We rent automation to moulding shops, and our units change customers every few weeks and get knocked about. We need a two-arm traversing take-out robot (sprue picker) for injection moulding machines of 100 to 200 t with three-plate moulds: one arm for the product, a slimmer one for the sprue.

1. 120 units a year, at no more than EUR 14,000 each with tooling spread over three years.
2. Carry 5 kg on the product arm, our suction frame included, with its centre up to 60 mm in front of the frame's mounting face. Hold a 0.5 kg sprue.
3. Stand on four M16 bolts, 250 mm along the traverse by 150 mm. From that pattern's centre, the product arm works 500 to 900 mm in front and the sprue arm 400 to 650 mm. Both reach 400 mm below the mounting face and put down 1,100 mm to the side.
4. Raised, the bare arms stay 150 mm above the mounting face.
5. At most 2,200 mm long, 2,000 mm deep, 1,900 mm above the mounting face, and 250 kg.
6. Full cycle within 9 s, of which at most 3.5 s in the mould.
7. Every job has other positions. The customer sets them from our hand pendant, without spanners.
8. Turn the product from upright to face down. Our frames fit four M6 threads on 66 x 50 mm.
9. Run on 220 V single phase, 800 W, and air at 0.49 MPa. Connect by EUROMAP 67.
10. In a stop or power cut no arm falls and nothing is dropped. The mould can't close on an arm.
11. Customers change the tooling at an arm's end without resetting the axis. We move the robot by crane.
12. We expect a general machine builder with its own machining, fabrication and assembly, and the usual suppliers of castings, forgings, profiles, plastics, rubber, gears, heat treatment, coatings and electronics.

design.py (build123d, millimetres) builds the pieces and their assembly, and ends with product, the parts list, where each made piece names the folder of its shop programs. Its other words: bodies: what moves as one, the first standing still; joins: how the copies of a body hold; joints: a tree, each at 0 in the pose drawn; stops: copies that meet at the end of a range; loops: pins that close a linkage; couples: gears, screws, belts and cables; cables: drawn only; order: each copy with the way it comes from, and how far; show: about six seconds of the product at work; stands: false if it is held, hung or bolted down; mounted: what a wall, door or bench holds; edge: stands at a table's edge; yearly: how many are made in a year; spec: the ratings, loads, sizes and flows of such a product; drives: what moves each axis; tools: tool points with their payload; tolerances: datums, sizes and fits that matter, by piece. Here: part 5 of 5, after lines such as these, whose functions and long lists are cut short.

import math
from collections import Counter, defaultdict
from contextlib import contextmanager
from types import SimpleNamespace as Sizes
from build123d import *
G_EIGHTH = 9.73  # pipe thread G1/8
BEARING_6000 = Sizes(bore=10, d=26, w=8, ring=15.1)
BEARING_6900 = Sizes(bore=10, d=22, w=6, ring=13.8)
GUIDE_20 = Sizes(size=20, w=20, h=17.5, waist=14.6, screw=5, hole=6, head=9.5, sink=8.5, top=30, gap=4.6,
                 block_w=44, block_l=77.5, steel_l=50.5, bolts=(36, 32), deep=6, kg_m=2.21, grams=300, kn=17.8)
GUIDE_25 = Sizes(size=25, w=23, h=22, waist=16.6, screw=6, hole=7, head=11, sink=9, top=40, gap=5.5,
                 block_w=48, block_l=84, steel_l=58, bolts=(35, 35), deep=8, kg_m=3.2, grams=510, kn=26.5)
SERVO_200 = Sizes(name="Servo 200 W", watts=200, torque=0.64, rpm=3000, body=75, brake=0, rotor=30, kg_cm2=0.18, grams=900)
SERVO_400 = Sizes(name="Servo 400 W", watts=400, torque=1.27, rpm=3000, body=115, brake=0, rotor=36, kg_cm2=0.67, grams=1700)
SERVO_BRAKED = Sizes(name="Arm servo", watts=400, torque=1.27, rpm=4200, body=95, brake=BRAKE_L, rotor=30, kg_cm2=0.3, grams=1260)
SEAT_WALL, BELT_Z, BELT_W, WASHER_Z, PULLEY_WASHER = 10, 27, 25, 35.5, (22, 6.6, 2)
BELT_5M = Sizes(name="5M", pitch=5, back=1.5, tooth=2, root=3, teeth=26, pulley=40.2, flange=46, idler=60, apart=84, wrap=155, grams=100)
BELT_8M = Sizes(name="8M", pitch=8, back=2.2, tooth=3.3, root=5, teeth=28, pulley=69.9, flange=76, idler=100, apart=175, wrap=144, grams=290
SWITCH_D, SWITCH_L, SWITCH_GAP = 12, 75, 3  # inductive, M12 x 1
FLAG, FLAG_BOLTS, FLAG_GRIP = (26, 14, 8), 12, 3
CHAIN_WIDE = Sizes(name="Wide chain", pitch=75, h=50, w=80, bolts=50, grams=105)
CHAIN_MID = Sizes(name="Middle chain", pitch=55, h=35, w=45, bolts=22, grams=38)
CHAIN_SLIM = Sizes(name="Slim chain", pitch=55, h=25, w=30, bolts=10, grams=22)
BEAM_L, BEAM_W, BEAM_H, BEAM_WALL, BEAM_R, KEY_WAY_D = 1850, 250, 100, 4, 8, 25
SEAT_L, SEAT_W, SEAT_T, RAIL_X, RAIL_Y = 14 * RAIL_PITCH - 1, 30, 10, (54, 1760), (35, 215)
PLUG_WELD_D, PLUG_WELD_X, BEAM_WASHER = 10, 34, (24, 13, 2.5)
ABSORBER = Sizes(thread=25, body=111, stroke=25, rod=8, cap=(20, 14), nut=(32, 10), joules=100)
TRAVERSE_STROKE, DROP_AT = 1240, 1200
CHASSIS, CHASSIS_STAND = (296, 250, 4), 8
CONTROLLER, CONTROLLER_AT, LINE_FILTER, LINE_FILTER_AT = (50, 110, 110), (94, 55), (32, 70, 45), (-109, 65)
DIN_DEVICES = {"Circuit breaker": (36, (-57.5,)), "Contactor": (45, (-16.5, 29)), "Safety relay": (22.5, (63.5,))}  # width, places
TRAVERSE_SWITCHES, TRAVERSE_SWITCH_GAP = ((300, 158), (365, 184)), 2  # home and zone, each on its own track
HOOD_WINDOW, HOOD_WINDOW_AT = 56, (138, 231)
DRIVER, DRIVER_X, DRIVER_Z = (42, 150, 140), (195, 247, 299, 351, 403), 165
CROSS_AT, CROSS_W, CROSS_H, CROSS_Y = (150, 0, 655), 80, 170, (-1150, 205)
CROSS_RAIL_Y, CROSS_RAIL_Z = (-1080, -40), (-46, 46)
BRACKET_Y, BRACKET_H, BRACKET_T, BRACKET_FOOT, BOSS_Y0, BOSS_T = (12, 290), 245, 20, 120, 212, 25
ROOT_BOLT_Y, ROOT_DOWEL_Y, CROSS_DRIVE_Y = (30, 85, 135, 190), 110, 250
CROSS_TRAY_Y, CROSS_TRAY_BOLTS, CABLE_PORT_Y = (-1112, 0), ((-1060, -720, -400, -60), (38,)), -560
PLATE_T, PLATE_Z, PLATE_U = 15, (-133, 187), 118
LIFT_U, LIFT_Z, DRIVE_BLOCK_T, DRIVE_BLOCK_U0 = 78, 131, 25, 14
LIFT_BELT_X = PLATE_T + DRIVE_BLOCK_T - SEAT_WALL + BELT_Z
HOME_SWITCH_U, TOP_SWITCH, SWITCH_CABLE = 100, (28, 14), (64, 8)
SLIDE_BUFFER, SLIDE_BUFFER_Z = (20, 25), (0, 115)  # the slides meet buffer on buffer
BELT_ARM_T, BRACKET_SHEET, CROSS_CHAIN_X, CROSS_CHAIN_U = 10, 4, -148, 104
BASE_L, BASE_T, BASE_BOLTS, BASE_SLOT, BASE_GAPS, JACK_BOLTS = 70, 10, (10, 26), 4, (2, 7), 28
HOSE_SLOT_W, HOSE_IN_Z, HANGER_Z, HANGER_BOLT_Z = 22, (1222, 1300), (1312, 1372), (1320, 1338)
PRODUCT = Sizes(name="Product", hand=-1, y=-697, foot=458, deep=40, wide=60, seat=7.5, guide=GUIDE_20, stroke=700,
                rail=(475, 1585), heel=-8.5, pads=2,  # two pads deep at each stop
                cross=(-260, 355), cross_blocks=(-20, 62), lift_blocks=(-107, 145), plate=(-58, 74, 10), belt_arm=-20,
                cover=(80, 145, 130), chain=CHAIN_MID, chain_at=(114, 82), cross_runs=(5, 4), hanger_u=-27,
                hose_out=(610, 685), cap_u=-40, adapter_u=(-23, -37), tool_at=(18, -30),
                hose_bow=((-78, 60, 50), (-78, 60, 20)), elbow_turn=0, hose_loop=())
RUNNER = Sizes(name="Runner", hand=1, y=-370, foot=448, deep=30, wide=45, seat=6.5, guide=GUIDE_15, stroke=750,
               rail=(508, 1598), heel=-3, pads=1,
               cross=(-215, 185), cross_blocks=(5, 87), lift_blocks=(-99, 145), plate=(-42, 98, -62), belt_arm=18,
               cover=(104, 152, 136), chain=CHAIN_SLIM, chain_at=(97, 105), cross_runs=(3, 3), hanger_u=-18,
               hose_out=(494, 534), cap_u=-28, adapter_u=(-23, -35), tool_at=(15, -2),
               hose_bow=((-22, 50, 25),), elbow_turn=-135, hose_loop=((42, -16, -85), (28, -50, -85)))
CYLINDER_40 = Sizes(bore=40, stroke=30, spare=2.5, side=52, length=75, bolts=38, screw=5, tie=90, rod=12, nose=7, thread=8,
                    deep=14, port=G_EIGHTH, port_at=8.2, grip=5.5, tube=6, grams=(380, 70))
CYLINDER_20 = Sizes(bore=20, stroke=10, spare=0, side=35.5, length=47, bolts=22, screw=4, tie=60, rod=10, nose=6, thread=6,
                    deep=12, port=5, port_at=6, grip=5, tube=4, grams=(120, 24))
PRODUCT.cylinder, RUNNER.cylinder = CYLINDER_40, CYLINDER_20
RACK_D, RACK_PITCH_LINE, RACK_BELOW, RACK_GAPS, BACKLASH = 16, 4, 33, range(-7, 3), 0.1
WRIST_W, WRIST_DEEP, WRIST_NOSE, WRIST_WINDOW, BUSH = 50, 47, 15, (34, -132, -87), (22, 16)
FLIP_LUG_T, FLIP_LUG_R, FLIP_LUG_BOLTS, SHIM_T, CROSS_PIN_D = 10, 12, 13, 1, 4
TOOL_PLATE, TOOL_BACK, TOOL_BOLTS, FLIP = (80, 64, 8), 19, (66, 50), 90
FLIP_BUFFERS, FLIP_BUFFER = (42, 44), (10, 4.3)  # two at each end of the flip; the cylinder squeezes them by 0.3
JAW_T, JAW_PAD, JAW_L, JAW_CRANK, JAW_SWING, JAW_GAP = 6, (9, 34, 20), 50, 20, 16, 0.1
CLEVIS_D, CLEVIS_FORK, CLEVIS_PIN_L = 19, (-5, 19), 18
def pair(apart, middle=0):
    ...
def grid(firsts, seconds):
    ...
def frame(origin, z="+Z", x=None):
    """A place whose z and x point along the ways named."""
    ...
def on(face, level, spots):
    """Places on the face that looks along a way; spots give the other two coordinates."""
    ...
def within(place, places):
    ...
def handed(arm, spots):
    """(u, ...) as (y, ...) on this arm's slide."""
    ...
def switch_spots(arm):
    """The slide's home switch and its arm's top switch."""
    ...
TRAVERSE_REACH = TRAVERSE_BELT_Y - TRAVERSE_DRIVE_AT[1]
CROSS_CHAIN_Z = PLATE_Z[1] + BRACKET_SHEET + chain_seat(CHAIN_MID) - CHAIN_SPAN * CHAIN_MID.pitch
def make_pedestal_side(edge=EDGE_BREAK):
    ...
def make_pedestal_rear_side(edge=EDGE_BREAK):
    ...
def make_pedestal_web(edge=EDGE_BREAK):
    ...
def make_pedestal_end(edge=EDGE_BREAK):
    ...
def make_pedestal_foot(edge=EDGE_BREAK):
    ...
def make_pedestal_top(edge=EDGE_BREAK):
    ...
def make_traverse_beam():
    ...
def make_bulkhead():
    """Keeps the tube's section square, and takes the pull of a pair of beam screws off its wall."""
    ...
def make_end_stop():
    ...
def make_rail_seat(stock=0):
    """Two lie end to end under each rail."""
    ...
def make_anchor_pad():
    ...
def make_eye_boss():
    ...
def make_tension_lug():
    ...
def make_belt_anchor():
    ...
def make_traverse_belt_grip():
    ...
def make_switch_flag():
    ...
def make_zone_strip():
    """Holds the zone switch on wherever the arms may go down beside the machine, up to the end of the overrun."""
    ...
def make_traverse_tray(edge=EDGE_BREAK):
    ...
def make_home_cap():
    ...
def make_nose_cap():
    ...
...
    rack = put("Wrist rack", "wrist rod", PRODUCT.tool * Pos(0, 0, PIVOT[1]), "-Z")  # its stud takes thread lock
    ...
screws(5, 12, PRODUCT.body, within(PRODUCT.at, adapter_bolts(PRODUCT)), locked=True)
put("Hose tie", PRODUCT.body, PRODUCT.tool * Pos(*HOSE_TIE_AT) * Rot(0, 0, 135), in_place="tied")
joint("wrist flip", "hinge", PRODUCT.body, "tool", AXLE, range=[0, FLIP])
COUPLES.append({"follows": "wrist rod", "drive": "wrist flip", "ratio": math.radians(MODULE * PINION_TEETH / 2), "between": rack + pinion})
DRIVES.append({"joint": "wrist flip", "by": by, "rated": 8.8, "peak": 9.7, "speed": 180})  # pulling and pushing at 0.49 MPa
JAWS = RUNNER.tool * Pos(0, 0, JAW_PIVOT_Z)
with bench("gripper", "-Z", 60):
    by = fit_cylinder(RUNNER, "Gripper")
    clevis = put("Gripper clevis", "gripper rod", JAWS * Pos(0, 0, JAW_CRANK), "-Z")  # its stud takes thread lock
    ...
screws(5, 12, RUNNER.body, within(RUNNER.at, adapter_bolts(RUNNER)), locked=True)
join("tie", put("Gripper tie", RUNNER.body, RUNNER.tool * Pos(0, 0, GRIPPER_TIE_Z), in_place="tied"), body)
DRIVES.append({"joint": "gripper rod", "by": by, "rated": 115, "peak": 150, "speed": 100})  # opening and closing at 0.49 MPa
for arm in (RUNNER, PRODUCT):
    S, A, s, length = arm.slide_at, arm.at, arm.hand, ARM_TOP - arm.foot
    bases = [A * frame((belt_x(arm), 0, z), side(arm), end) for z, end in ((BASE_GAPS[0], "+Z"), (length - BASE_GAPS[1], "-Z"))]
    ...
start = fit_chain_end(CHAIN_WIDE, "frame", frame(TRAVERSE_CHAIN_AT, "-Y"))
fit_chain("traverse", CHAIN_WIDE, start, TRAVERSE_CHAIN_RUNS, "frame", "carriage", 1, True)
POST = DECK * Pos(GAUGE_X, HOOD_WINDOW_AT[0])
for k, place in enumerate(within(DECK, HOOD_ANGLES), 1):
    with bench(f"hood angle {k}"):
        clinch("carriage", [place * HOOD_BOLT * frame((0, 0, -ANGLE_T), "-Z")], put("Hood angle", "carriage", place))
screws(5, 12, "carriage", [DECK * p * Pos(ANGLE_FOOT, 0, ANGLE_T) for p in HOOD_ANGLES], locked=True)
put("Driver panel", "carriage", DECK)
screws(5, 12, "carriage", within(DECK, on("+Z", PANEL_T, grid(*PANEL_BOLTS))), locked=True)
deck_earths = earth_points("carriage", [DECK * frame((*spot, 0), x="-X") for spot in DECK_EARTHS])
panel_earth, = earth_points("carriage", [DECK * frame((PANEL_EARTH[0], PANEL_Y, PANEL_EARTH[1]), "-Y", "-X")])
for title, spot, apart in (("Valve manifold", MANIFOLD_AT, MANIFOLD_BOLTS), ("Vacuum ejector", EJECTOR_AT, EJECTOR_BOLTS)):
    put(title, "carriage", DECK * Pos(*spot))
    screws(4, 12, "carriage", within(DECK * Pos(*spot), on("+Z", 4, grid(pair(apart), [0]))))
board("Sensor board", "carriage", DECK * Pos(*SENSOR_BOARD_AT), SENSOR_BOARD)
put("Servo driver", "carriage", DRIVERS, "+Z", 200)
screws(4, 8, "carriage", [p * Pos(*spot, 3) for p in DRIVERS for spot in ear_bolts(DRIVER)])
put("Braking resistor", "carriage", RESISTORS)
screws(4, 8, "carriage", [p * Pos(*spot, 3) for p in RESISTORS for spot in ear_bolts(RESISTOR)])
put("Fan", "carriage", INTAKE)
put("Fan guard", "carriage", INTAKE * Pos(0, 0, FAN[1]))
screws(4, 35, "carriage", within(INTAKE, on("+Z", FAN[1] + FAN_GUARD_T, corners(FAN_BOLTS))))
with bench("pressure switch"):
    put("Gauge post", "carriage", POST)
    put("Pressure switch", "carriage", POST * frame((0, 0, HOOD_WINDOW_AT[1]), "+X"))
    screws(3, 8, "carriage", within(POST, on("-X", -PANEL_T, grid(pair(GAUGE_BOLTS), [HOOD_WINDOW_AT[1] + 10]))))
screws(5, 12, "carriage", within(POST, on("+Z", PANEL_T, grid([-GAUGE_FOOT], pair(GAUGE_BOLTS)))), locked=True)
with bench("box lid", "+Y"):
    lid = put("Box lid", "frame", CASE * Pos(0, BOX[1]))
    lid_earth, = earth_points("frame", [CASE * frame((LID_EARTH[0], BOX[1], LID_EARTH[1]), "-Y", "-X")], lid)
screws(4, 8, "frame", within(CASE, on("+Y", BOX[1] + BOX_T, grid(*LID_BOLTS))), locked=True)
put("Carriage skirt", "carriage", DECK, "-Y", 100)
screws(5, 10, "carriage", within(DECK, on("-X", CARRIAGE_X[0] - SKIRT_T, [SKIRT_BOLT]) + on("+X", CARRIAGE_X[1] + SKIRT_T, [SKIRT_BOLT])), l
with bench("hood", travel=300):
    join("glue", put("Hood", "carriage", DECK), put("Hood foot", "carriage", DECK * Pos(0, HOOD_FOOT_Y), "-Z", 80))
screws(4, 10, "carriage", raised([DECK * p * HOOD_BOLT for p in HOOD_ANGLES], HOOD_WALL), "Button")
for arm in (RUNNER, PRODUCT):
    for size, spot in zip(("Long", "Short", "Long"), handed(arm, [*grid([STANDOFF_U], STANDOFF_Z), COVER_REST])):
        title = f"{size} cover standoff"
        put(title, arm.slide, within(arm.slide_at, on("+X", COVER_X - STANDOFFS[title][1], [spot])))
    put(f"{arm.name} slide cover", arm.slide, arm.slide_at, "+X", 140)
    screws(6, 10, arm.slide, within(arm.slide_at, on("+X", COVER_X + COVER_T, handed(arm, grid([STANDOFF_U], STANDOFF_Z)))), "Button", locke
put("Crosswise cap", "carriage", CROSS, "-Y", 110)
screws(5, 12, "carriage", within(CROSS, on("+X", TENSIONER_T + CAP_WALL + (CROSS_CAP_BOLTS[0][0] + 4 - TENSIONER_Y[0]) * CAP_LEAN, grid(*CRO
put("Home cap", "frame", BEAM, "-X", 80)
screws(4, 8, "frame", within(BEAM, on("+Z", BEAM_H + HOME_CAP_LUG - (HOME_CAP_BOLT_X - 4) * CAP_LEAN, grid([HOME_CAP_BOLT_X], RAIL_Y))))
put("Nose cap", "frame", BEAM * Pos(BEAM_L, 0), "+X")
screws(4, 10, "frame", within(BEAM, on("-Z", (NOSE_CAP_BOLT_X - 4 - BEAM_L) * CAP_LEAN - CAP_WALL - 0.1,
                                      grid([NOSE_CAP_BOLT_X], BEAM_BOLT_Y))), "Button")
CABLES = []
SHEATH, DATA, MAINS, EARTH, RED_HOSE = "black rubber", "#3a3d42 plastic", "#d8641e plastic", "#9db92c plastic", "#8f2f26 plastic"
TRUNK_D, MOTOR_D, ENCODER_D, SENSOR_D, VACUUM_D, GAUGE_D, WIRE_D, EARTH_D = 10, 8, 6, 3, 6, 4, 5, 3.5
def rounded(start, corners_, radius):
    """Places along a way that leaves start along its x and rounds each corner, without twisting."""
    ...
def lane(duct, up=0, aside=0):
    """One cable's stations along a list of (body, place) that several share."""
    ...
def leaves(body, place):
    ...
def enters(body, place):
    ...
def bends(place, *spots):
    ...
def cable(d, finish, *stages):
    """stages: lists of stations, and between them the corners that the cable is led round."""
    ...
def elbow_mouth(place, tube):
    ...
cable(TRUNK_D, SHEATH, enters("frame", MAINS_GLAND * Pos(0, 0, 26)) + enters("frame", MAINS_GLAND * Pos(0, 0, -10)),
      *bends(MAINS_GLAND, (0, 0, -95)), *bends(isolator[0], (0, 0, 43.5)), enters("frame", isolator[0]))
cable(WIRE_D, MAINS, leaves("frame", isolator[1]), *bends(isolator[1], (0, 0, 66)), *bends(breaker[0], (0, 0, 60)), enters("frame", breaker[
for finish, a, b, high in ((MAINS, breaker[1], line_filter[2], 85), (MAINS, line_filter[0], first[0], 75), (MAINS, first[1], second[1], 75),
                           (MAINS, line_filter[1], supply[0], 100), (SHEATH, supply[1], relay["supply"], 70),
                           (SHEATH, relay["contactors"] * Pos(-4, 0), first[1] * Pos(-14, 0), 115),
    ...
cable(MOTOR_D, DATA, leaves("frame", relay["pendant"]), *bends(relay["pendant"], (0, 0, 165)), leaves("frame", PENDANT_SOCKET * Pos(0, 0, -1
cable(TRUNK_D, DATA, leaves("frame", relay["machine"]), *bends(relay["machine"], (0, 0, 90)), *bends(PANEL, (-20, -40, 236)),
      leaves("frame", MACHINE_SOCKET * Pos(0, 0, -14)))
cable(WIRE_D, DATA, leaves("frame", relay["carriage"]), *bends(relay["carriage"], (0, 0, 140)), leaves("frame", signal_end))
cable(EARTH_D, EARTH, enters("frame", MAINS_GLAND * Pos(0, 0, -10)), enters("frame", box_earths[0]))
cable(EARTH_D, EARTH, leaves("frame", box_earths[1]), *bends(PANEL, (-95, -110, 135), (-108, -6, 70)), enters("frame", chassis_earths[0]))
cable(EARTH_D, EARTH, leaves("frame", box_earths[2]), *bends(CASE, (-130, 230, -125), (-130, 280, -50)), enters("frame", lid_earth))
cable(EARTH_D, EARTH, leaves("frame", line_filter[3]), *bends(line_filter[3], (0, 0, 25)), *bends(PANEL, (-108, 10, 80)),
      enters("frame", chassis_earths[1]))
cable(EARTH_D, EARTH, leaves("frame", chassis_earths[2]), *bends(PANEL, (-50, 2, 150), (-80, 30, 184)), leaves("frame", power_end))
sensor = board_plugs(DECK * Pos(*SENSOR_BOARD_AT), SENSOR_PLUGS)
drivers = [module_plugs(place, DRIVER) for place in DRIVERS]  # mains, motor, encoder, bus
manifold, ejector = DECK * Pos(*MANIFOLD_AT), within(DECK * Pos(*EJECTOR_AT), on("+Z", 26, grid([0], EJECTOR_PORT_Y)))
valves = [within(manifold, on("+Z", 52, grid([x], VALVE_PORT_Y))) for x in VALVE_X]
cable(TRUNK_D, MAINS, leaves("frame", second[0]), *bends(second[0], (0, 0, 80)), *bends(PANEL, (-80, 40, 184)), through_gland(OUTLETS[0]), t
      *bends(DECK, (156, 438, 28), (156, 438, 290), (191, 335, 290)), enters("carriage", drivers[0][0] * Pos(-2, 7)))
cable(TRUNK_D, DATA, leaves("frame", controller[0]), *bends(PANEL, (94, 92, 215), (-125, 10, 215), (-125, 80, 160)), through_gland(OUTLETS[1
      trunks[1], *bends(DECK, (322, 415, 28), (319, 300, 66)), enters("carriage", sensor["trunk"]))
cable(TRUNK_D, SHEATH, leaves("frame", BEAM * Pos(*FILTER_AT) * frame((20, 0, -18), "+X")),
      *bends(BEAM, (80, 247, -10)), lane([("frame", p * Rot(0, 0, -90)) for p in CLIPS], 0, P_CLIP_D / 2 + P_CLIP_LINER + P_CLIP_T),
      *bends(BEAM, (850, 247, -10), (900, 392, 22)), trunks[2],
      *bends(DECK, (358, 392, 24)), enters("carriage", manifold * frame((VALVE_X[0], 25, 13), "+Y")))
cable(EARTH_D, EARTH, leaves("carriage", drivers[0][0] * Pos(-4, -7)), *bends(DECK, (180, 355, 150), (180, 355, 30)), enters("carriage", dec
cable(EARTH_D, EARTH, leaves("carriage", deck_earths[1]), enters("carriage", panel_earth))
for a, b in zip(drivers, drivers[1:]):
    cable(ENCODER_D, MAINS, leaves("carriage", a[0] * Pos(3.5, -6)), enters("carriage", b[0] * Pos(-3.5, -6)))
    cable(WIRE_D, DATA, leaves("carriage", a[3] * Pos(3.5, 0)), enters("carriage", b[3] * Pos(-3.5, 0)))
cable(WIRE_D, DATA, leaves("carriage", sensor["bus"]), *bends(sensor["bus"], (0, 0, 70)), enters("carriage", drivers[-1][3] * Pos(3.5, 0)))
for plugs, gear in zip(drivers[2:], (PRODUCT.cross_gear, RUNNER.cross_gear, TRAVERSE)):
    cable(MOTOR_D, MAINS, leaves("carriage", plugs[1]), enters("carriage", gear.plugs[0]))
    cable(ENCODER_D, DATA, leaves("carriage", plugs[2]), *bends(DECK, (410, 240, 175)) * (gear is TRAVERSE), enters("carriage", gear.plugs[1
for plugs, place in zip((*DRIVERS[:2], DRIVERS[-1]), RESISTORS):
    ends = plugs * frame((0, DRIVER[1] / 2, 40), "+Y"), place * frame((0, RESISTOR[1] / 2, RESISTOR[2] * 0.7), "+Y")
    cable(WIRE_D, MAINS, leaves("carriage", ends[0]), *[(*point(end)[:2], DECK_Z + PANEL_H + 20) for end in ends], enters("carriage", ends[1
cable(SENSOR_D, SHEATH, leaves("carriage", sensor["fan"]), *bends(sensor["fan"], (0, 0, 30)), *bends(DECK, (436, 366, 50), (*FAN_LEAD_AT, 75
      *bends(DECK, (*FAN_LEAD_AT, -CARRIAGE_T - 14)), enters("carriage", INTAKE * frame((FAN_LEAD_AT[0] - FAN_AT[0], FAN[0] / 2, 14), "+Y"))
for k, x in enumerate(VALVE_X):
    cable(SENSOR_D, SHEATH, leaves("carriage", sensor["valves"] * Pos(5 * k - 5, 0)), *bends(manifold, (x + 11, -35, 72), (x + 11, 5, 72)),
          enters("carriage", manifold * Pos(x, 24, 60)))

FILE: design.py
for name, spot, high in zip(("home", "zone"), TRAVERSE_SWITCHES, (52, 44)):
    cable(SENSOR_D, SHEATH, leaves("carriage", sensor[name]), *bends(DECK, (spot[0] + 25, 165, high)),
          enters("carriage", BEAM * Pos(*spot, BEAM_H + FLAG[2] + TRAVERSE_SWITCH_GAP + SWITCH_L)))
gauge = within(POST, on("-X", 0, grid(pair(9), [HOOD_WINDOW_AT[1] - 8])))
cable(SENSOR_D, SHEATH, leaves("carriage", sensor["gauge"]), *bends(DECK, (428, 255, 70), (428, 190, 215)), enters("carriage", gauge[1]))
cable(GAUGE_D, RED_HOSE, leaves("carriage", ejector[2]), *bends(DECK, (455, 300, 223), (405, 150, 223)), enters("carriage", gauge[0]))
cable(CYLINDER_40.tube, SHEATH, leaves("carriage", valves[2][1]), *bends(ejector[0], (0, 0, 48)), enters("carriage", ejector[0]))

# ---- Through the crosswise beam and its chains to the slides, and on down the arms
for arm, plugs, valve in zip((RUNNER, PRODUCT), drivers, valves):
    S, s, tube, socket = arm.slide_at, arm.hand, arm.cylinder.tube, sensor[arm.name.lower()]
    duct, port, tray = -CROSS_W / 2 - 5, CABLE_PORT_Y + 30 * s, GUIDE_20.top + CROSS_CHAIN_X
    back = rounded(CHAINS[arm.cross_axis].way[0][1] * Rot(0, 180, 0),
                   bends(CROSS, (tray, port, CROSS_CHAIN_Z), (tray, port, 9 * s), (duct, port, 9 * s), (duct, CROSS_DRIVE_Y, 9 * s),
                         (BRACKET_T + 2, CROSS_DRIVE_Y, 9 * s)), 33)
    crosswise = [("carriage", place * Rot(0, 180, 0)) for place in back[::-1]] + CHAINS[arm.cross_axis].way
    mouth, inside, front, middle = CHAINS[arm.lift_axis].way[-1][1], arm.deep / 2 + 2, arm.deep + 16, -arm.wide / 2
    high, low = (sum(slot) / 2 - arm.foot for slot in (HOSE_IN_Z, arm.hose_out))
    down = handed(arm, [(middle, front, high + 26), (middle, inside, high - 22), (middle, inside, low + 10), (middle, front, low - 12),
                        *arm.hose_bow])
    vertical = CHAINS[arm.lift_axis].way + [(arm.body, place) for place in rounded(
        mouth, bends(mouth, (34, 0, 0)) + bends(arm.at, *[(x, y, z) for y, x, z in down]), 4.2 * tube)]

    def over_slide(u, z):
        return bends(S, (CROSS_CHAIN_X, s * u, z), (LIFT_BELT_X + 8, s * u, z - 1), (arm.chain_at[0], s * u, z - 9))

    def to_duct(stations):
        return (345, *stations[0][1][1:]), stations

    for d, finish, plug, end, aside in zip((MOTOR_D, ENCODER_D), (MAINS, DATA), plugs[1:], arm.lift_gear.plugs, pair(-8.5 * s)):
        cable(d, finish, leaves("carriage", plug), lane(crosswise, -7.2 * s, aside), *bends(S, (CROSS_CHAIN_X + s * aside, 6 * s, 210 + 8 * s)),
              enters(arm.slide, end))
    for outlet, elbow, aside in zip(valve, arm.elbows, pair(tube + 0.6)):
        cable(tube, SHEATH, leaves("carriage", outlet), *bends(outlet, (0, 0, 60)), *to_duct(lane(crosswise, 0, aside)),
              *over_slide(38 + s * aside, 210), lane(vertical, -tube / 2, -aside), *bends(arm.tool * Pos(-aside, 0), *arm.hose_loop),
              *bends(elbow_mouth(elbow, tube), (0, 0, 4 * tube)), enters(arm.body, elbow_mouth(elbow, tube)))
    home, top = switch_spots(arm)
    rear = PLATE_T + arm.guide.top + arm.deep - SWITCH_GAP - SWITCH_L
    tails = [[*bends(S, (CROSS_CHAIN_X, s * 48, 200), (-90, s * 48, 200), (20, s * 60, 203), (82, s * 65, 203), (82, *home)),
              enters(arm.slide, S * frame((FLAG[2] - GUIDE_20.top + SWITCH_GAP + SWITCH_L, *home), "+X"))],
             [*bends(S, (CROSS_CHAIN_X, s * 51, 196), (79, s * 58, 203), *[(x, *handed(arm, [SWITCH_CABLE])[0]) for x in (79, -18)], (-18, *top)),
              enters(arm.slide, S * frame((rear, *top), "-X"))]]
    tails += [[*over_slide(33, 217 + aside / 2), lane(vertical, 2, aside), *bends(reed, (-15 * s, 22, -8)), enters(arm.body, reed * frame((0, 1, -8), "+Y"))]
              for reed, aside in zip(arm.reeds, pair(tube + 3.4))]
    for k, tail in enumerate(tails):
        pin = socket * Pos(3.4 * (k - 1.5), 0)
        cable(SENSOR_D, SHEATH, leaves("carriage", pin), *bends(pin, (0, 0, 90)), *to_duct(lane(crosswise, 5 * s, 3.4 * (k - 1.5))), *tail)
    if arm is PRODUCT:
        inlet = elbow_mouth(VACUUM_ELBOWS[0], VACUUM_D)
        cable(VACUUM_D, RED_HOSE, leaves("carriage", ejector[1]), *bends(ejector[1], (0, 0, 105)), *to_duct(lane(crosswise, 9.6 * s, 0)),
              *over_slide(40, 217), lane(vertical, 3, 0), *bends(arm.tool, (42, 46, -67)), enters(arm.body, inlet))

# =============================================================== the working cycle
def cycle(*moves):
    pose, steps = defaultdict(float), []
    for seconds, targets in moves:
        count = max([math.ceil(abs(v - pose[a]) / CHAINS[a].size.pitch) for a, v in targets.items() if a in CHAINS] or [1])
        start = pose.copy()
        for k in range(1, count + 1):
            move = {a: round(start[a] + (v - start[a]) * k / count, 2) for a, v in targets.items()}
            pose.update(move)
            for axis in [a for a in targets if a in CHAINS]:
                change = [b - a for a, b in zip(headings(CHAINS[axis]), headings(CHAINS[axis], pose[axis]))]
                move.update({f"{axis} chain {n + 1}": round(change[n] - change[n - 1], 2) for n in range(1, len(change) - 1)})
            share = (math.acos(1 - 2 * k / count) - math.acos(1 - 2 * (k - 1) / count)) / math.pi
            steps.append({"move": move, "seconds": round(seconds * share, 3), "steady": count > 1})
    return steps


def from_the_base(parent="frame"):
    """The joints, each after the one that carries it, driven ones first."""
    driven = [d["joint"] for d in DRIVES]
    mine = sorted((j for j in JOINTS if j["on"] == parent), key=lambda j: (j["name"] not in driven, j["name"]))
    return [k for j in mine for k in (j, *from_the_base(j["moves"]))]


OPEN = CYLINDER_20.stroke
SHOW = cycle((0.6, {"product crosswise": 260, "runner crosswise": 100}),
             (1.0, {"product vertical": PRODUCT.stroke, "runner vertical": RUNNER.stroke, "gripper rod": OPEN}),
             (0.4, {"product crosswise": 120, "runner crosswise": 180}),
             (0.2, {"gripper rod": 0}),
             (0.4, {"product crosswise": 240, "runner crosswise": 100}),
             (1.0, {"product vertical": 0, "runner vertical": 0}),
             (1.7, {"traverse": DROP_AT, "wrist flip": FLIP, "product crosswise": -160, "runner crosswise": -60}),
             (0.6, {"product vertical": 440, "gripper rod": OPEN}),
             (1.7, {"product vertical": 0, "traverse": 0, "wrist flip": 0, "gripper rod": 0, "product crosswise": 0, "runner crosswise": 0}))

if __name__ == "__main__":
    def copies(piece, shape):
        return [place * shape for place in COPIES[piece]]

    assembly = Compound(children=[
        *copies("Pedestal foot", make_pedestal_foot()),  # Pedestal foot
        *copies("Pedestal web", make_pedestal_web()),  # Pedestal web
        *copies("Pedestal end", make_pedestal_end()),  # Pedestal end
        *copies("Pedestal top", make_pedestal_top()),  # Pedestal top
        *copies("Pedestal side", make_pedestal_side()),  # Pedestal side
        *copies("Pedestal rear side", make_pedestal_rear_side()),  # Pedestal rear side
        *copies("Traverse beam", make_traverse_beam()),  # Traverse beam
        *copies("Bulkhead", make_bulkhead()),  # Bulkhead
        *copies("End stop", make_end_stop()),  # End stop
        *copies("Eye boss", make_eye_boss()),  # Eye boss
        *copies("Rail seat", make_rail_seat()),  # Rail seat
        *copies("Anchor pad", make_anchor_pad()),  # Anchor pad
        *copies("Tension lug", make_tension_lug()),  # Tension lug
        *copies("Switch flag", make_switch_flag()),  # Switch flag
        *copies("Zone strip", make_zone_strip()),  # Zone strip
        *copies("Belt anchor", make_belt_anchor()),  # Belt anchor
        *copies("Traverse belt grip", make_traverse_belt_grip()),  # Traverse belt grip
        *copies("Traverse tray", make_traverse_tray()),  # Traverse tray
        *copies("Interlock box", make_interlock_box()),  # Interlock box
        *copies("Box roof", make_box_roof()),  # Box roof
        *copies("Box chassis", make_box_chassis()),  # Box chassis
        *copies("Relay board", make_relay_board()),  # Relay board
        *copies("Carriage plate", make_carriage_plate()),  # Carriage plate
        *copies("Stop dog", make_stop_dog()),  # Stop dog
        *copies("Drive flange", make_drive_flange()),  # Drive flange
        *copies("Idler spacer", make_idler_spacer()),  # Idler spacer
        *copies("Idler 8M", make_idler_8m()),  # Idler 8M
        *copies("Idler sleeve", make_idler_sleeve()),  # Idler sleeve
        *copies("Beam bracket", make_beam_bracket()),  # Beam bracket
        *copies("Crosswise beam", make_crosswise_beam()),  # Crosswise beam
        *copies("Rail stop", make_rail_stop()),  # Rail stop
        *copies("Stop buffer", make_stop_buffer()),  # Stop buffer
        *copies("Belt tensioner", make_belt_tensioner()),  # Belt tensioner
        *copies("Idler 5M", make_idler_5m()),  # Idler 5M
        *copies("Crosswise belt grip", make_crosswise_belt_grip()),  # Crosswise belt grip
        *copies("Crosswise tray", make_crosswise_tray()),  # Crosswise tray
        *copies("Pulley guard", make_pulley_guard()),  # Pulley guard
        *copies("Runner slide plate", make_runner_slide_plate()),  # Runner slide plate
        *copies("Belt arm", make_belt_arm()),  # Belt arm
        *copies("Drive block", make_drive_block()),  # Drive block
        *copies("Runner chain deck", make_runner_chain_deck()),  # Runner chain deck
        *copies("Runner arm", make_runner_arm()),  # Runner arm
        *copies("Runner arm cap", make_runner_arm_cap()),  # Runner arm cap
        *copies("Runner chain hanger", make_runner_chain_hanger()),  # Runner chain hanger
        *copies("Arm vane", make_arm_vane()),  # Arm vane
        *copies("Product slide plate", make_product_slide_plate()),  # Product slide plate
        *copies("Product chain deck", make_product_chain_deck()),  # Product chain deck
        *copies("Product arm", make_product_arm()),  # Product arm
        *copies("Product arm cap", make_product_arm_cap()),  # Product arm cap
        *copies("Product chain hanger", make_product_chain_hanger()),  # Product chain hanger
        *copies("Flat stop", make_flat_stop()),  # Flat stop
        *copies("Wrist adapter", make_wrist_adapter()),  # Wrist adapter
        *copies("Wrist rack", make_wrist_rack()),  # Wrist rack
        *copies("Wrist housing", make_wrist_housing()),  # Wrist housing
        *copies("Wrist pinion", make_wrist_pinion()),  # Wrist pinion
        *copies("Wrist shaft", make_wrist_shaft()),  # Wrist shaft
        *copies("Flip lug", make_flip_lug()),  # Flip lug
        *copies("Tool plate", make_tool_plate()),  # Tool plate

        *copies("Gripper adapter", make_gripper_adapter()),  # Gripper adapter
        *copies("Gripper clevis", make_gripper_clevis()),  # Gripper clevis
        *copies("Gripper body", make_gripper_body()),  # Gripper body
        *copies("Gripper jaw", make_gripper_jaw()),  # Gripper jaw
        *copies("Belt base", make_belt_base()),  # Belt base
        *copies("Belt clamp", make_belt_clamp()),  # Belt clamp
        *copies("Hood angle", make_hood_angle()),  # Hood angle
        *copies("Driver panel", make_driver_panel()),  # Driver panel
        *copies("Sensor board", make_sensor_board()),  # Sensor board
        *copies("Gauge post", make_gauge_post()),  # Gauge post
        *copies("Box lid", make_box_lid()),  # Box lid
        *copies("Carriage skirt", make_carriage_skirt()),  # Carriage skirt
        *copies("Hood", make_hood()),  # Hood
        *copies("Hood foot", make_hood_foot()),  # Hood foot
        *copies("Runner slide cover", make_runner_slide_cover()),  # Runner slide cover
        *copies("Product slide cover", make_product_slide_cover()),  # Product slide cover
        *copies("Crosswise cap", make_crosswise_cap()),  # Crosswise cap
        *copies("Home cap", make_home_cap()),  # Home cap
        *copies("Nose cap", make_nose_cap()),  # Nose cap
        *copies("Dowel", make_pin(*PINS["Dowel"])),  # Dowel
        *copies("Traverse rail", make_rail(GUIDE_25, RAIL_X)),  # Traverse rail
        *copies("Traverse ball block", make_ball_block(GUIDE_25)),  # Traverse ball block
        *copies("Traverse belt", make_open_belt(BELT_8M, TRAVERSE_BELT_L)),  # Traverse belt
        *copies("Shock absorber", make_absorber_body()),  # Shock absorber
        *copies("Shock absorber plunger", make_absorber_plunger()),  # Shock absorber plunger
        *copies("Absorber nut", make_nut(ABSORBER.thread, *ABSORBER.nut)),  # Absorber nut
        *copies("Slide buffer", make_buffer(SLIDE_BUFFER, 6, 10)),  # Slide buffer
        *copies("Beam washer", ring(*BEAM_WASHER)),  # Beam washer
        *copies("Anchor washer", ring(16, 8.4, 1.6)),  # Anchor washer
        *copies("Clinch nut", make_clinch_nut()),  # Clinch nut
        *copies("Air filter", make_air_filter()),  # Air filter
        *copies("Filter drain", make_filter_drain()),  # Filter drain
        *copies("Hose clip", make_p_clip_band()),  # Hose clip
        *copies("Hose clip liner", make_p_clip_liner()),  # Hose clip liner
        *copies("Chassis spacer", ring(12, 6.4, CHASSIS_STAND)),  # Chassis spacer
        *copies("Power supply", make_power_supply()),  # Power supply
        *copies("Board standoff", make_standoff(*STANDOFFS["Board standoff"])),  # Board standoff
        *copies("DIN rail", make_din_rail()),  # DIN rail
        *copies("Circuit breaker", make_din_device(DIN_DEVICES["Circuit breaker"][0])),  # Circuit breaker
        *copies("Contactor", make_din_device(DIN_DEVICES["Contactor"][0])),  # Contactor
        *copies("Safety relay", make_din_device(DIN_DEVICES["Safety relay"][0])),  # Safety relay
        *copies("Main switch", make_main_switch()),  # Main switch
        *copies("Main switch plate", make_switch_plate()),  # Main switch plate
        *copies("Main switch knob", make_switch_knob()),  # Main switch knob
        *copies("Ring terminal", make_ring_terminal_bare_lug()),  # Ring terminal
        *copies("Motion controller", make_module(CONTROLLER)),  # Motion controller
        *copies("Line filter", make_module(LINE_FILTER)),  # Line filter
        *copies("Earth stud", make_earth_stud()),  # Earth stud
        *copies("Earth nut", make_nut(4, 7, 5)),  # Earth nut
        *copies("Machine socket", make_machine_socket()),  # Machine socket
        *copies("Cable gland", make_cable_gland()),  # Cable gland
        *copies("Gland nut", make_nut(20, 24, 6)),  # Gland nut
        *copies("Pendant socket", make_pendant_socket()),  # Pendant socket
        *copies("Reducer i10 housing", make_reducer_housing()),  # Reducer i10 housing
        *copies("Reducer i10 input", make_reducer_input()),  # Reducer i10 input
        *copies("Reducer i10 output", make_reducer_output()),  # Reducer i10 output
        *copies("Hub screw", make_cap_screw(4, 12)),  # Hub screw
        *copies("Shaft key", make_shaft_key()),  # Shaft key
        *copies("Pulley 8M", make_pulley(BELT_8M)),  # Pulley 8M
        *copies("Pulley washer", ring(*PULLEY_WASHER)),  # Pulley washer
        *copies("Idler bearing outer", make_outer_ring(BEARING_6000)),  # Idler bearing outer
        *copies("Idler bearing inner", make_inner_ring(BEARING_6000)),  # Idler bearing inner
        *copies("Traverse belt wrap", make_belt_wrap(BELT_8M, TRAVERSE_REACH)),  # Traverse belt wrap
        *copies("Proximity switch", make_proximity_switch()),  # Proximity switch
        *copies("Switch nut", make_nut(SWITCH_D, 18, 6)),  # Switch nut
        *copies("Crosswise rail", make_rail(GUIDE_20, CROSS_RAIL_Y)),  # Crosswise rail
        *copies("Crosswise ball block", make_ball_block(GUIDE_20)),  # Crosswise ball block
        *copies("Pulley 5M", make_pulley(BELT_5M)),  # Pulley 5M
        *copies("Return pulley", make_return_pulley()),  # Return pulley
        *copies("Crosswise belt", make_crosswise_belt()),  # Crosswise belt
        *copies("Runner ball block", make_ball_block(RUNNER.guide)),  # Runner ball block
        *copies("Reducer i7 housing", make_reducer_housing()),  # Reducer i7 housing
        *copies("Reducer i7 input", make_reducer_input()),  # Reducer i7 input
        *copies("Reducer i7 output", make_reducer_output()),  # Reducer i7 output
        *copies("Runner belt wrap", make_belt_wrap(BELT_5M, LIFT_U - BASE_T)),  # Runner belt wrap
        *copies("Arm servo stator", make_servo_stator(SERVO_BRAKED)),  # Arm servo stator
        *copies("Arm servo rotor", make_servo_rotor(SERVO_BRAKED)),  # Arm servo rotor
        *copies("Arm servo encoder", make_servo_encoder(SERVO_BRAKED)),  # Arm servo encoder
        *copies("Arm servo brake", make_servo_brake(SERVO_BRAKED)),  # Arm servo brake
        *copies("Servo 200 W stator", make_servo_stator(SERVO_200)),  # Servo 200 W stator
        *copies("Servo 200 W rotor", make_servo_rotor(SERVO_200)),  # Servo 200 W rotor
        *copies("Servo 200 W encoder", make_servo_encoder(SERVO_200)),  # Servo 200 W encoder
        *copies("Runner rail", make_rail(RUNNER.guide, RUNNER.rail)),  # Runner rail
        *copies("Product ball block", make_ball_block(PRODUCT.guide)),  # Product ball block
        *copies("Product belt wrap", make_belt_wrap(BELT_5M, LIFT_U - BASE_T)),  # Product belt wrap
        *copies("Product rail", make_rail(PRODUCT.guide, PRODUCT.rail)),  # Product rail
        *copies("Servo 400 W stator", make_servo_stator(SERVO_400)),  # Servo 400 W stator
        *copies("Servo 400 W rotor", make_servo_rotor(SERVO_400)),  # Servo 400 W rotor
        *copies("Servo 400 W encoder", make_servo_encoder(SERVO_400)),  # Servo 400 W encoder
        *copies("Wrist cylinder", make_cylinder_body(CYLINDER_40)),  # Wrist cylinder
        *copies("Wrist piston rod", make_cylinder_rod(CYLINDER_40)),  # Wrist piston rod
        *copies("Wrist reed switch", make_reed_switch()),  # Wrist reed switch
        *copies("Large elbow", make_elbow(CYLINDER_40.port, CYLINDER_40.tube)),  # Large elbow
        *copies("Wrist bush", ring(BUSH[0], RACK_D, BUSH[1])),  # Wrist bush
        *copies("Wrist bearing outer", make_outer_ring(BEARING_6900)),  # Wrist bearing outer
        *copies("Wrist bearing inner", make_inner_ring(BEARING_6900)),  # Wrist bearing inner
        *copies("Wrist shim", ring(12.8, 10.1, SHIM_T - 0.1)),  # Wrist shim
        *copies("Small elbow", make_elbow(CYLINDER_20.port, CYLINDER_20.tube)),  # Small elbow
        *copies("Cross pin", make_pin(*PINS["Cross pin"])),  # Cross pin
        *copies("Flip buffer", make_buffer(FLIP_BUFFER, 4, 7)),  # Flip buffer
        *copies("Vacuum elbow", make_elbow(G_EIGHTH, VACUUM_D)),  # Vacuum elbow
        *copies("Gripper cylinder", make_cylinder_body(CYLINDER_20)),  # Gripper cylinder
        *copies("Gripper piston rod", make_cylinder_rod(CYLINDER_20)),  # Gripper piston rod
        *copies("Gripper reed switch", make_reed_switch()),  # Gripper reed switch
        *copies("Jaw pivot", make_pin(*PINS["Jaw pivot"])),  # Jaw pivot
        *copies("Clevis pin", make_pin(CROSS_PIN_D, CLEVIS_PIN_L)),  # Clevis pin
        *copies("Hose tie", make_hose_tie()),  # Hose tie
        *copies("Gripper tie", make_gripper_tie()),  # Gripper tie
        *copies("Runner belt", make_open_belt(BELT_5M, RUNNER.belt)),  # Runner belt
        *copies("Middle chain fixed end", make_chain_end(CHAIN_MID, -1)),  # Middle chain fixed end
        *copies("Middle chain moving end", make_chain_end(CHAIN_MID, 1)),  # Middle chain moving end
        *copies("Middle chain link", make_chain_link(CHAIN_MID)),  # Middle chain link
        *copies("Slim chain fixed end", make_chain_end(CHAIN_SLIM, -1)),  # Slim chain fixed end
        *copies("Slim chain moving end", make_chain_end(CHAIN_SLIM, 1)),  # Slim chain moving end
        *copies("Slim chain link", make_chain_link(CHAIN_SLIM)),  # Slim chain link
        *copies("Product belt", make_open_belt(BELT_5M, PRODUCT.belt)),  # Product belt
        *copies("Wide chain fixed end", make_chain_end(CHAIN_WIDE, -1)),  # Wide chain fixed end
        *copies("Wide chain moving end", make_chain_end(CHAIN_WIDE, 1)),  # Wide chain moving end
        *copies("Wide chain link", make_chain_link(CHAIN_WIDE)),  # Wide chain link
        *copies("Valve manifold", make_valve_manifold()),  # Valve manifold
        *copies("Vacuum ejector", make_vacuum_ejector()),  # Vacuum ejector
        *copies("Servo driver", make_module(DRIVER, fins=6)),  # Servo driver
        *copies("Braking resistor", make_braking_resistor()),  # Braking resistor
        *copies("Fan", make_fan()),  # Fan
        *copies("Fan guard", make_fan_guard()),  # Fan guard
        *copies("Pressure switch", make_pressure_switch()),  # Pressure switch
        *copies("Long cover standoff", make_standoff(*STANDOFFS["Long cover standoff"])),  # Long cover standoff
        *copies("Short cover standoff", make_standoff(*STANDOFFS["Short cover standoff"])),  # Short cover standoff
        *copies("Button screw M4x8 with thread lock", make_button_screw(4, 8)),  # Button screw M4x8 with thread lock
        *copies("Button screw M4x10", make_button_screw(4, 10)),  # Button screw M4x10
        *copies("Button screw M5x8 with thread lock", make_button_screw(5, 8)),  # Button screw M5x8 with thread lock
        *copies("Button screw M6x10 with thread lock", make_button_screw(6, 10)),  # Button screw M6x10 with thread lock
        *copies("Cap screw M3x6 with thread lock", make_cap_screw(3, 6)),  # Cap screw M3x6 with thread lock
        *copies("Cap screw M3x6", make_cap_screw(3, 6)),  # Cap screw M3x6
        *copies("Cap screw M3x8", make_cap_screw(3, 8)),  # Cap screw M3x8
        *copies("Cap screw M4x8 with thread lock", make_cap_screw(4, 8)),  # Cap screw M4x8 with thread lock
        *copies("Cap screw M4x8", make_cap_screw(4, 8)),  # Cap screw M4x8
        *copies("Cap screw M4x10", make_cap_screw(4, 10)),  # Cap screw M4x10
        *copies("Cap screw M4x12", make_cap_screw(4, 12)),  # Cap screw M4x12
        *copies("Cap screw M4x16", make_cap_screw(4, 16)),  # Cap screw M4x16
        *copies("Cap screw M4x16 with thread lock", make_cap_screw(4, 16)),  # Cap screw M4x16 with thread lock
        *copies("Cap screw M4x20 with thread lock", make_cap_screw(4, 20)),  # Cap screw M4x20 with thread lock
        *copies("Cap screw M4x35", make_cap_screw(4, 35)),  # Cap screw M4x35
        *copies("Cap screw M4x60", make_cap_screw(4, 60)),  # Cap screw M4x60
        *copies("Cap screw M5x10 with thread lock", make_cap_screw(5, 10)),  # Cap screw M5x10 with thread lock
        *copies("Cap screw M5x12 with thread lock", make_cap_screw(5, 12)),  # Cap screw M5x12 with thread lock
        *copies("Cap screw M5x12", make_cap_screw(5, 12)),  # Cap screw M5x12
        *copies("Cap screw M5x16", make_cap_screw(5, 16)),  # Cap screw M5x16
        *copies("Cap screw M5x20", make_cap_screw(5, 20)),  # Cap screw M5x20
        *copies("Cap screw M5x25 with thread lock", make_cap_screw(5, 25)),  # Cap screw M5x25 with thread lock
        *copies("Cap screw M5x90", make_cap_screw(5, 90)),  # Cap screw M5x90
        *copies("Cap screw M6x12 with thread lock", make_cap_screw(6, 12)),  # Cap screw M6x12 with thread lock
        *copies("Cap screw M6x16", make_cap_screw(6, 16)),  # Cap screw M6x16
        *copies("Cap screw M6x20", make_cap_screw(6, 20)),  # Cap screw M6x20
        *copies("Cap screw M6x25 with thread lock", make_cap_screw(6, 25)),  # Cap screw M6x25 with thread lock
        *copies("Cap screw M6x25", make_cap_screw(6, 25)),  # Cap screw M6x25
        *copies("Cap screw M6x30", make_cap_screw(6, 30)),  # Cap screw M6x30
        *copies("Cap screw M8x25", make_cap_screw(8, 25)),  # Cap screw M8x25
        *copies("Cap screw M8x30", make_cap_screw(8, 30)),  # Cap screw M8x30
        *copies("Cap screw M10x45 with thread lock", make_cap_screw(10, 45)),  # Cap screw M10x45 with thread lock
        *copies("Cap screw M12x25 with thread lock", make_cap_screw(12, 25)),  # Cap screw M12x25 with thread lock
    ])

product = {
    "name": "Two-arm traversing take-out robot (sprue picker) for injection moulding machines",
    "yearly": 120,
    "pieces": PIECES,
    "bodies": dict(BODIES),
    "joins": JOINS,
    "joints": from_the_base(),
    "stops": [{"joint": "wrist flip", "at": at, "between": [pad, "Wrist housing-1"]} for at, pad in zip((FLIP, 0), FLIP_STOPS)],
    "loops": LOOPS,
    "couples": COUPLES,

    "drives": DRIVES,
    "tools": [{"on": "Tool plate-1", "at": point(TOOL, (0, 0, TOOL_PLATE[2])), "payload_kg": 5},
              {"on": "Gripper jaw-1", "at": point(JAWS, (0, 0, JAW_PAD[2] / 2 - JAW_L)), "payload_kg": 0.5}],
    # 220 V AC, 3.6 A (0.8 kVA in the cycle; 1.6 kW of motors): gland > main switch > breaker C6 > line filter > two contactors in series
    #   > power trunk > five drivers.
    # Earth: gland > box > lid and chassis > pedestal; chassis > a core of the power trunk > carriage > driver panel; a core of each motor lead.
    # 24 V DC, 4.5 A: power supply > relay board (fuse 4 A) > controller > signal trunk > sensor board (fuse 1 A) > switches, fan, suction valve.
    # Switched 24 V, 0.8 A: relay board > third poles of both contactors > signal trunk > sensor board (fuse 1.5 A) > brakes, wrist and gripper valves.
    # Drivers 1 to 5 (2.8 A, 9 A peak): runner vertical, product vertical, product crosswise, runner crosswise, traverse.
    #   Each has a motor and an encoder lead; the arm brakes (24 V, 0.3 A) are switched by their drivers and fed through the motor leads.
    #   Drivers 1, 2 and 5 have a braking resistor (96 J at most, 25 W in the mean). Without mains, each driver shorts its motor.
    # Sensor board: traverse home and zone switches, the vacuum switch, six valve coils (0.1 A each, on outputs of their own), the fan (0.13 A), the drivers' bus,
    #   and for each arm its home switch, its top switch and two reed switches.
    # Stop: each of the safety relay's two channels runs through the pendant's stop, the moulding machine's stop, and its guard
    #   (which the pendant's enabling switch bridges in teaching). If one opens, the controller brakes all axes, and after 0.5 s both
    #   contactors drop. Only the pendant's reset, through the contactors' mirror contacts, starts it again. Two more contacts of the
    #   pendant's stop halt the moulding machine. All valves have two coils, and stay as they are without power.
    # Mould area free: both top switches, or the zone switch, hold relays of their own; these also feed the coil of "mould may close".
    # Air, 0.49 MPa: filter > trunk > manifold > wrist cylinder, gripper cylinder, ejector > tube 6 x 4 > vacuum port at the wrist.
    #   With open cups the switch sees 18 kPa of vacuum; it is set to 50.
    "cables": CABLES,
    "order": ORDER,
    "show": SHOW,
    "stands": False,
    "mounted": ["Pedestal foot-1"],
    "edge": [0, -1, 0],  # the arms dip into the mould beside the platen
    "spec": {"grams": 195000,
             "volts": 220, "watts": 800,
             "flows": [{"of": "air", "bar": 0.8, "bore": 4,
                        "in": point(elbow_mouth(VACUUM_ELBOWS[1], VACUUM_D), (0, 0, -1)),
                        "out": point(elbow_mouth(VACUUM_ELBOWS[0], VACUUM_D), (0, 0, -1))}]},
    "tolerances": {piece: {"general": "ISO 2768-mK", "features": [{"at": point(p, (0, 0, -5)), "position": 0.03} for p in places]}
                   for piece, places in DOWEL_HOLES.items()} | {"together": [["Wrist pinion", "Wrist shaft"]]},
}
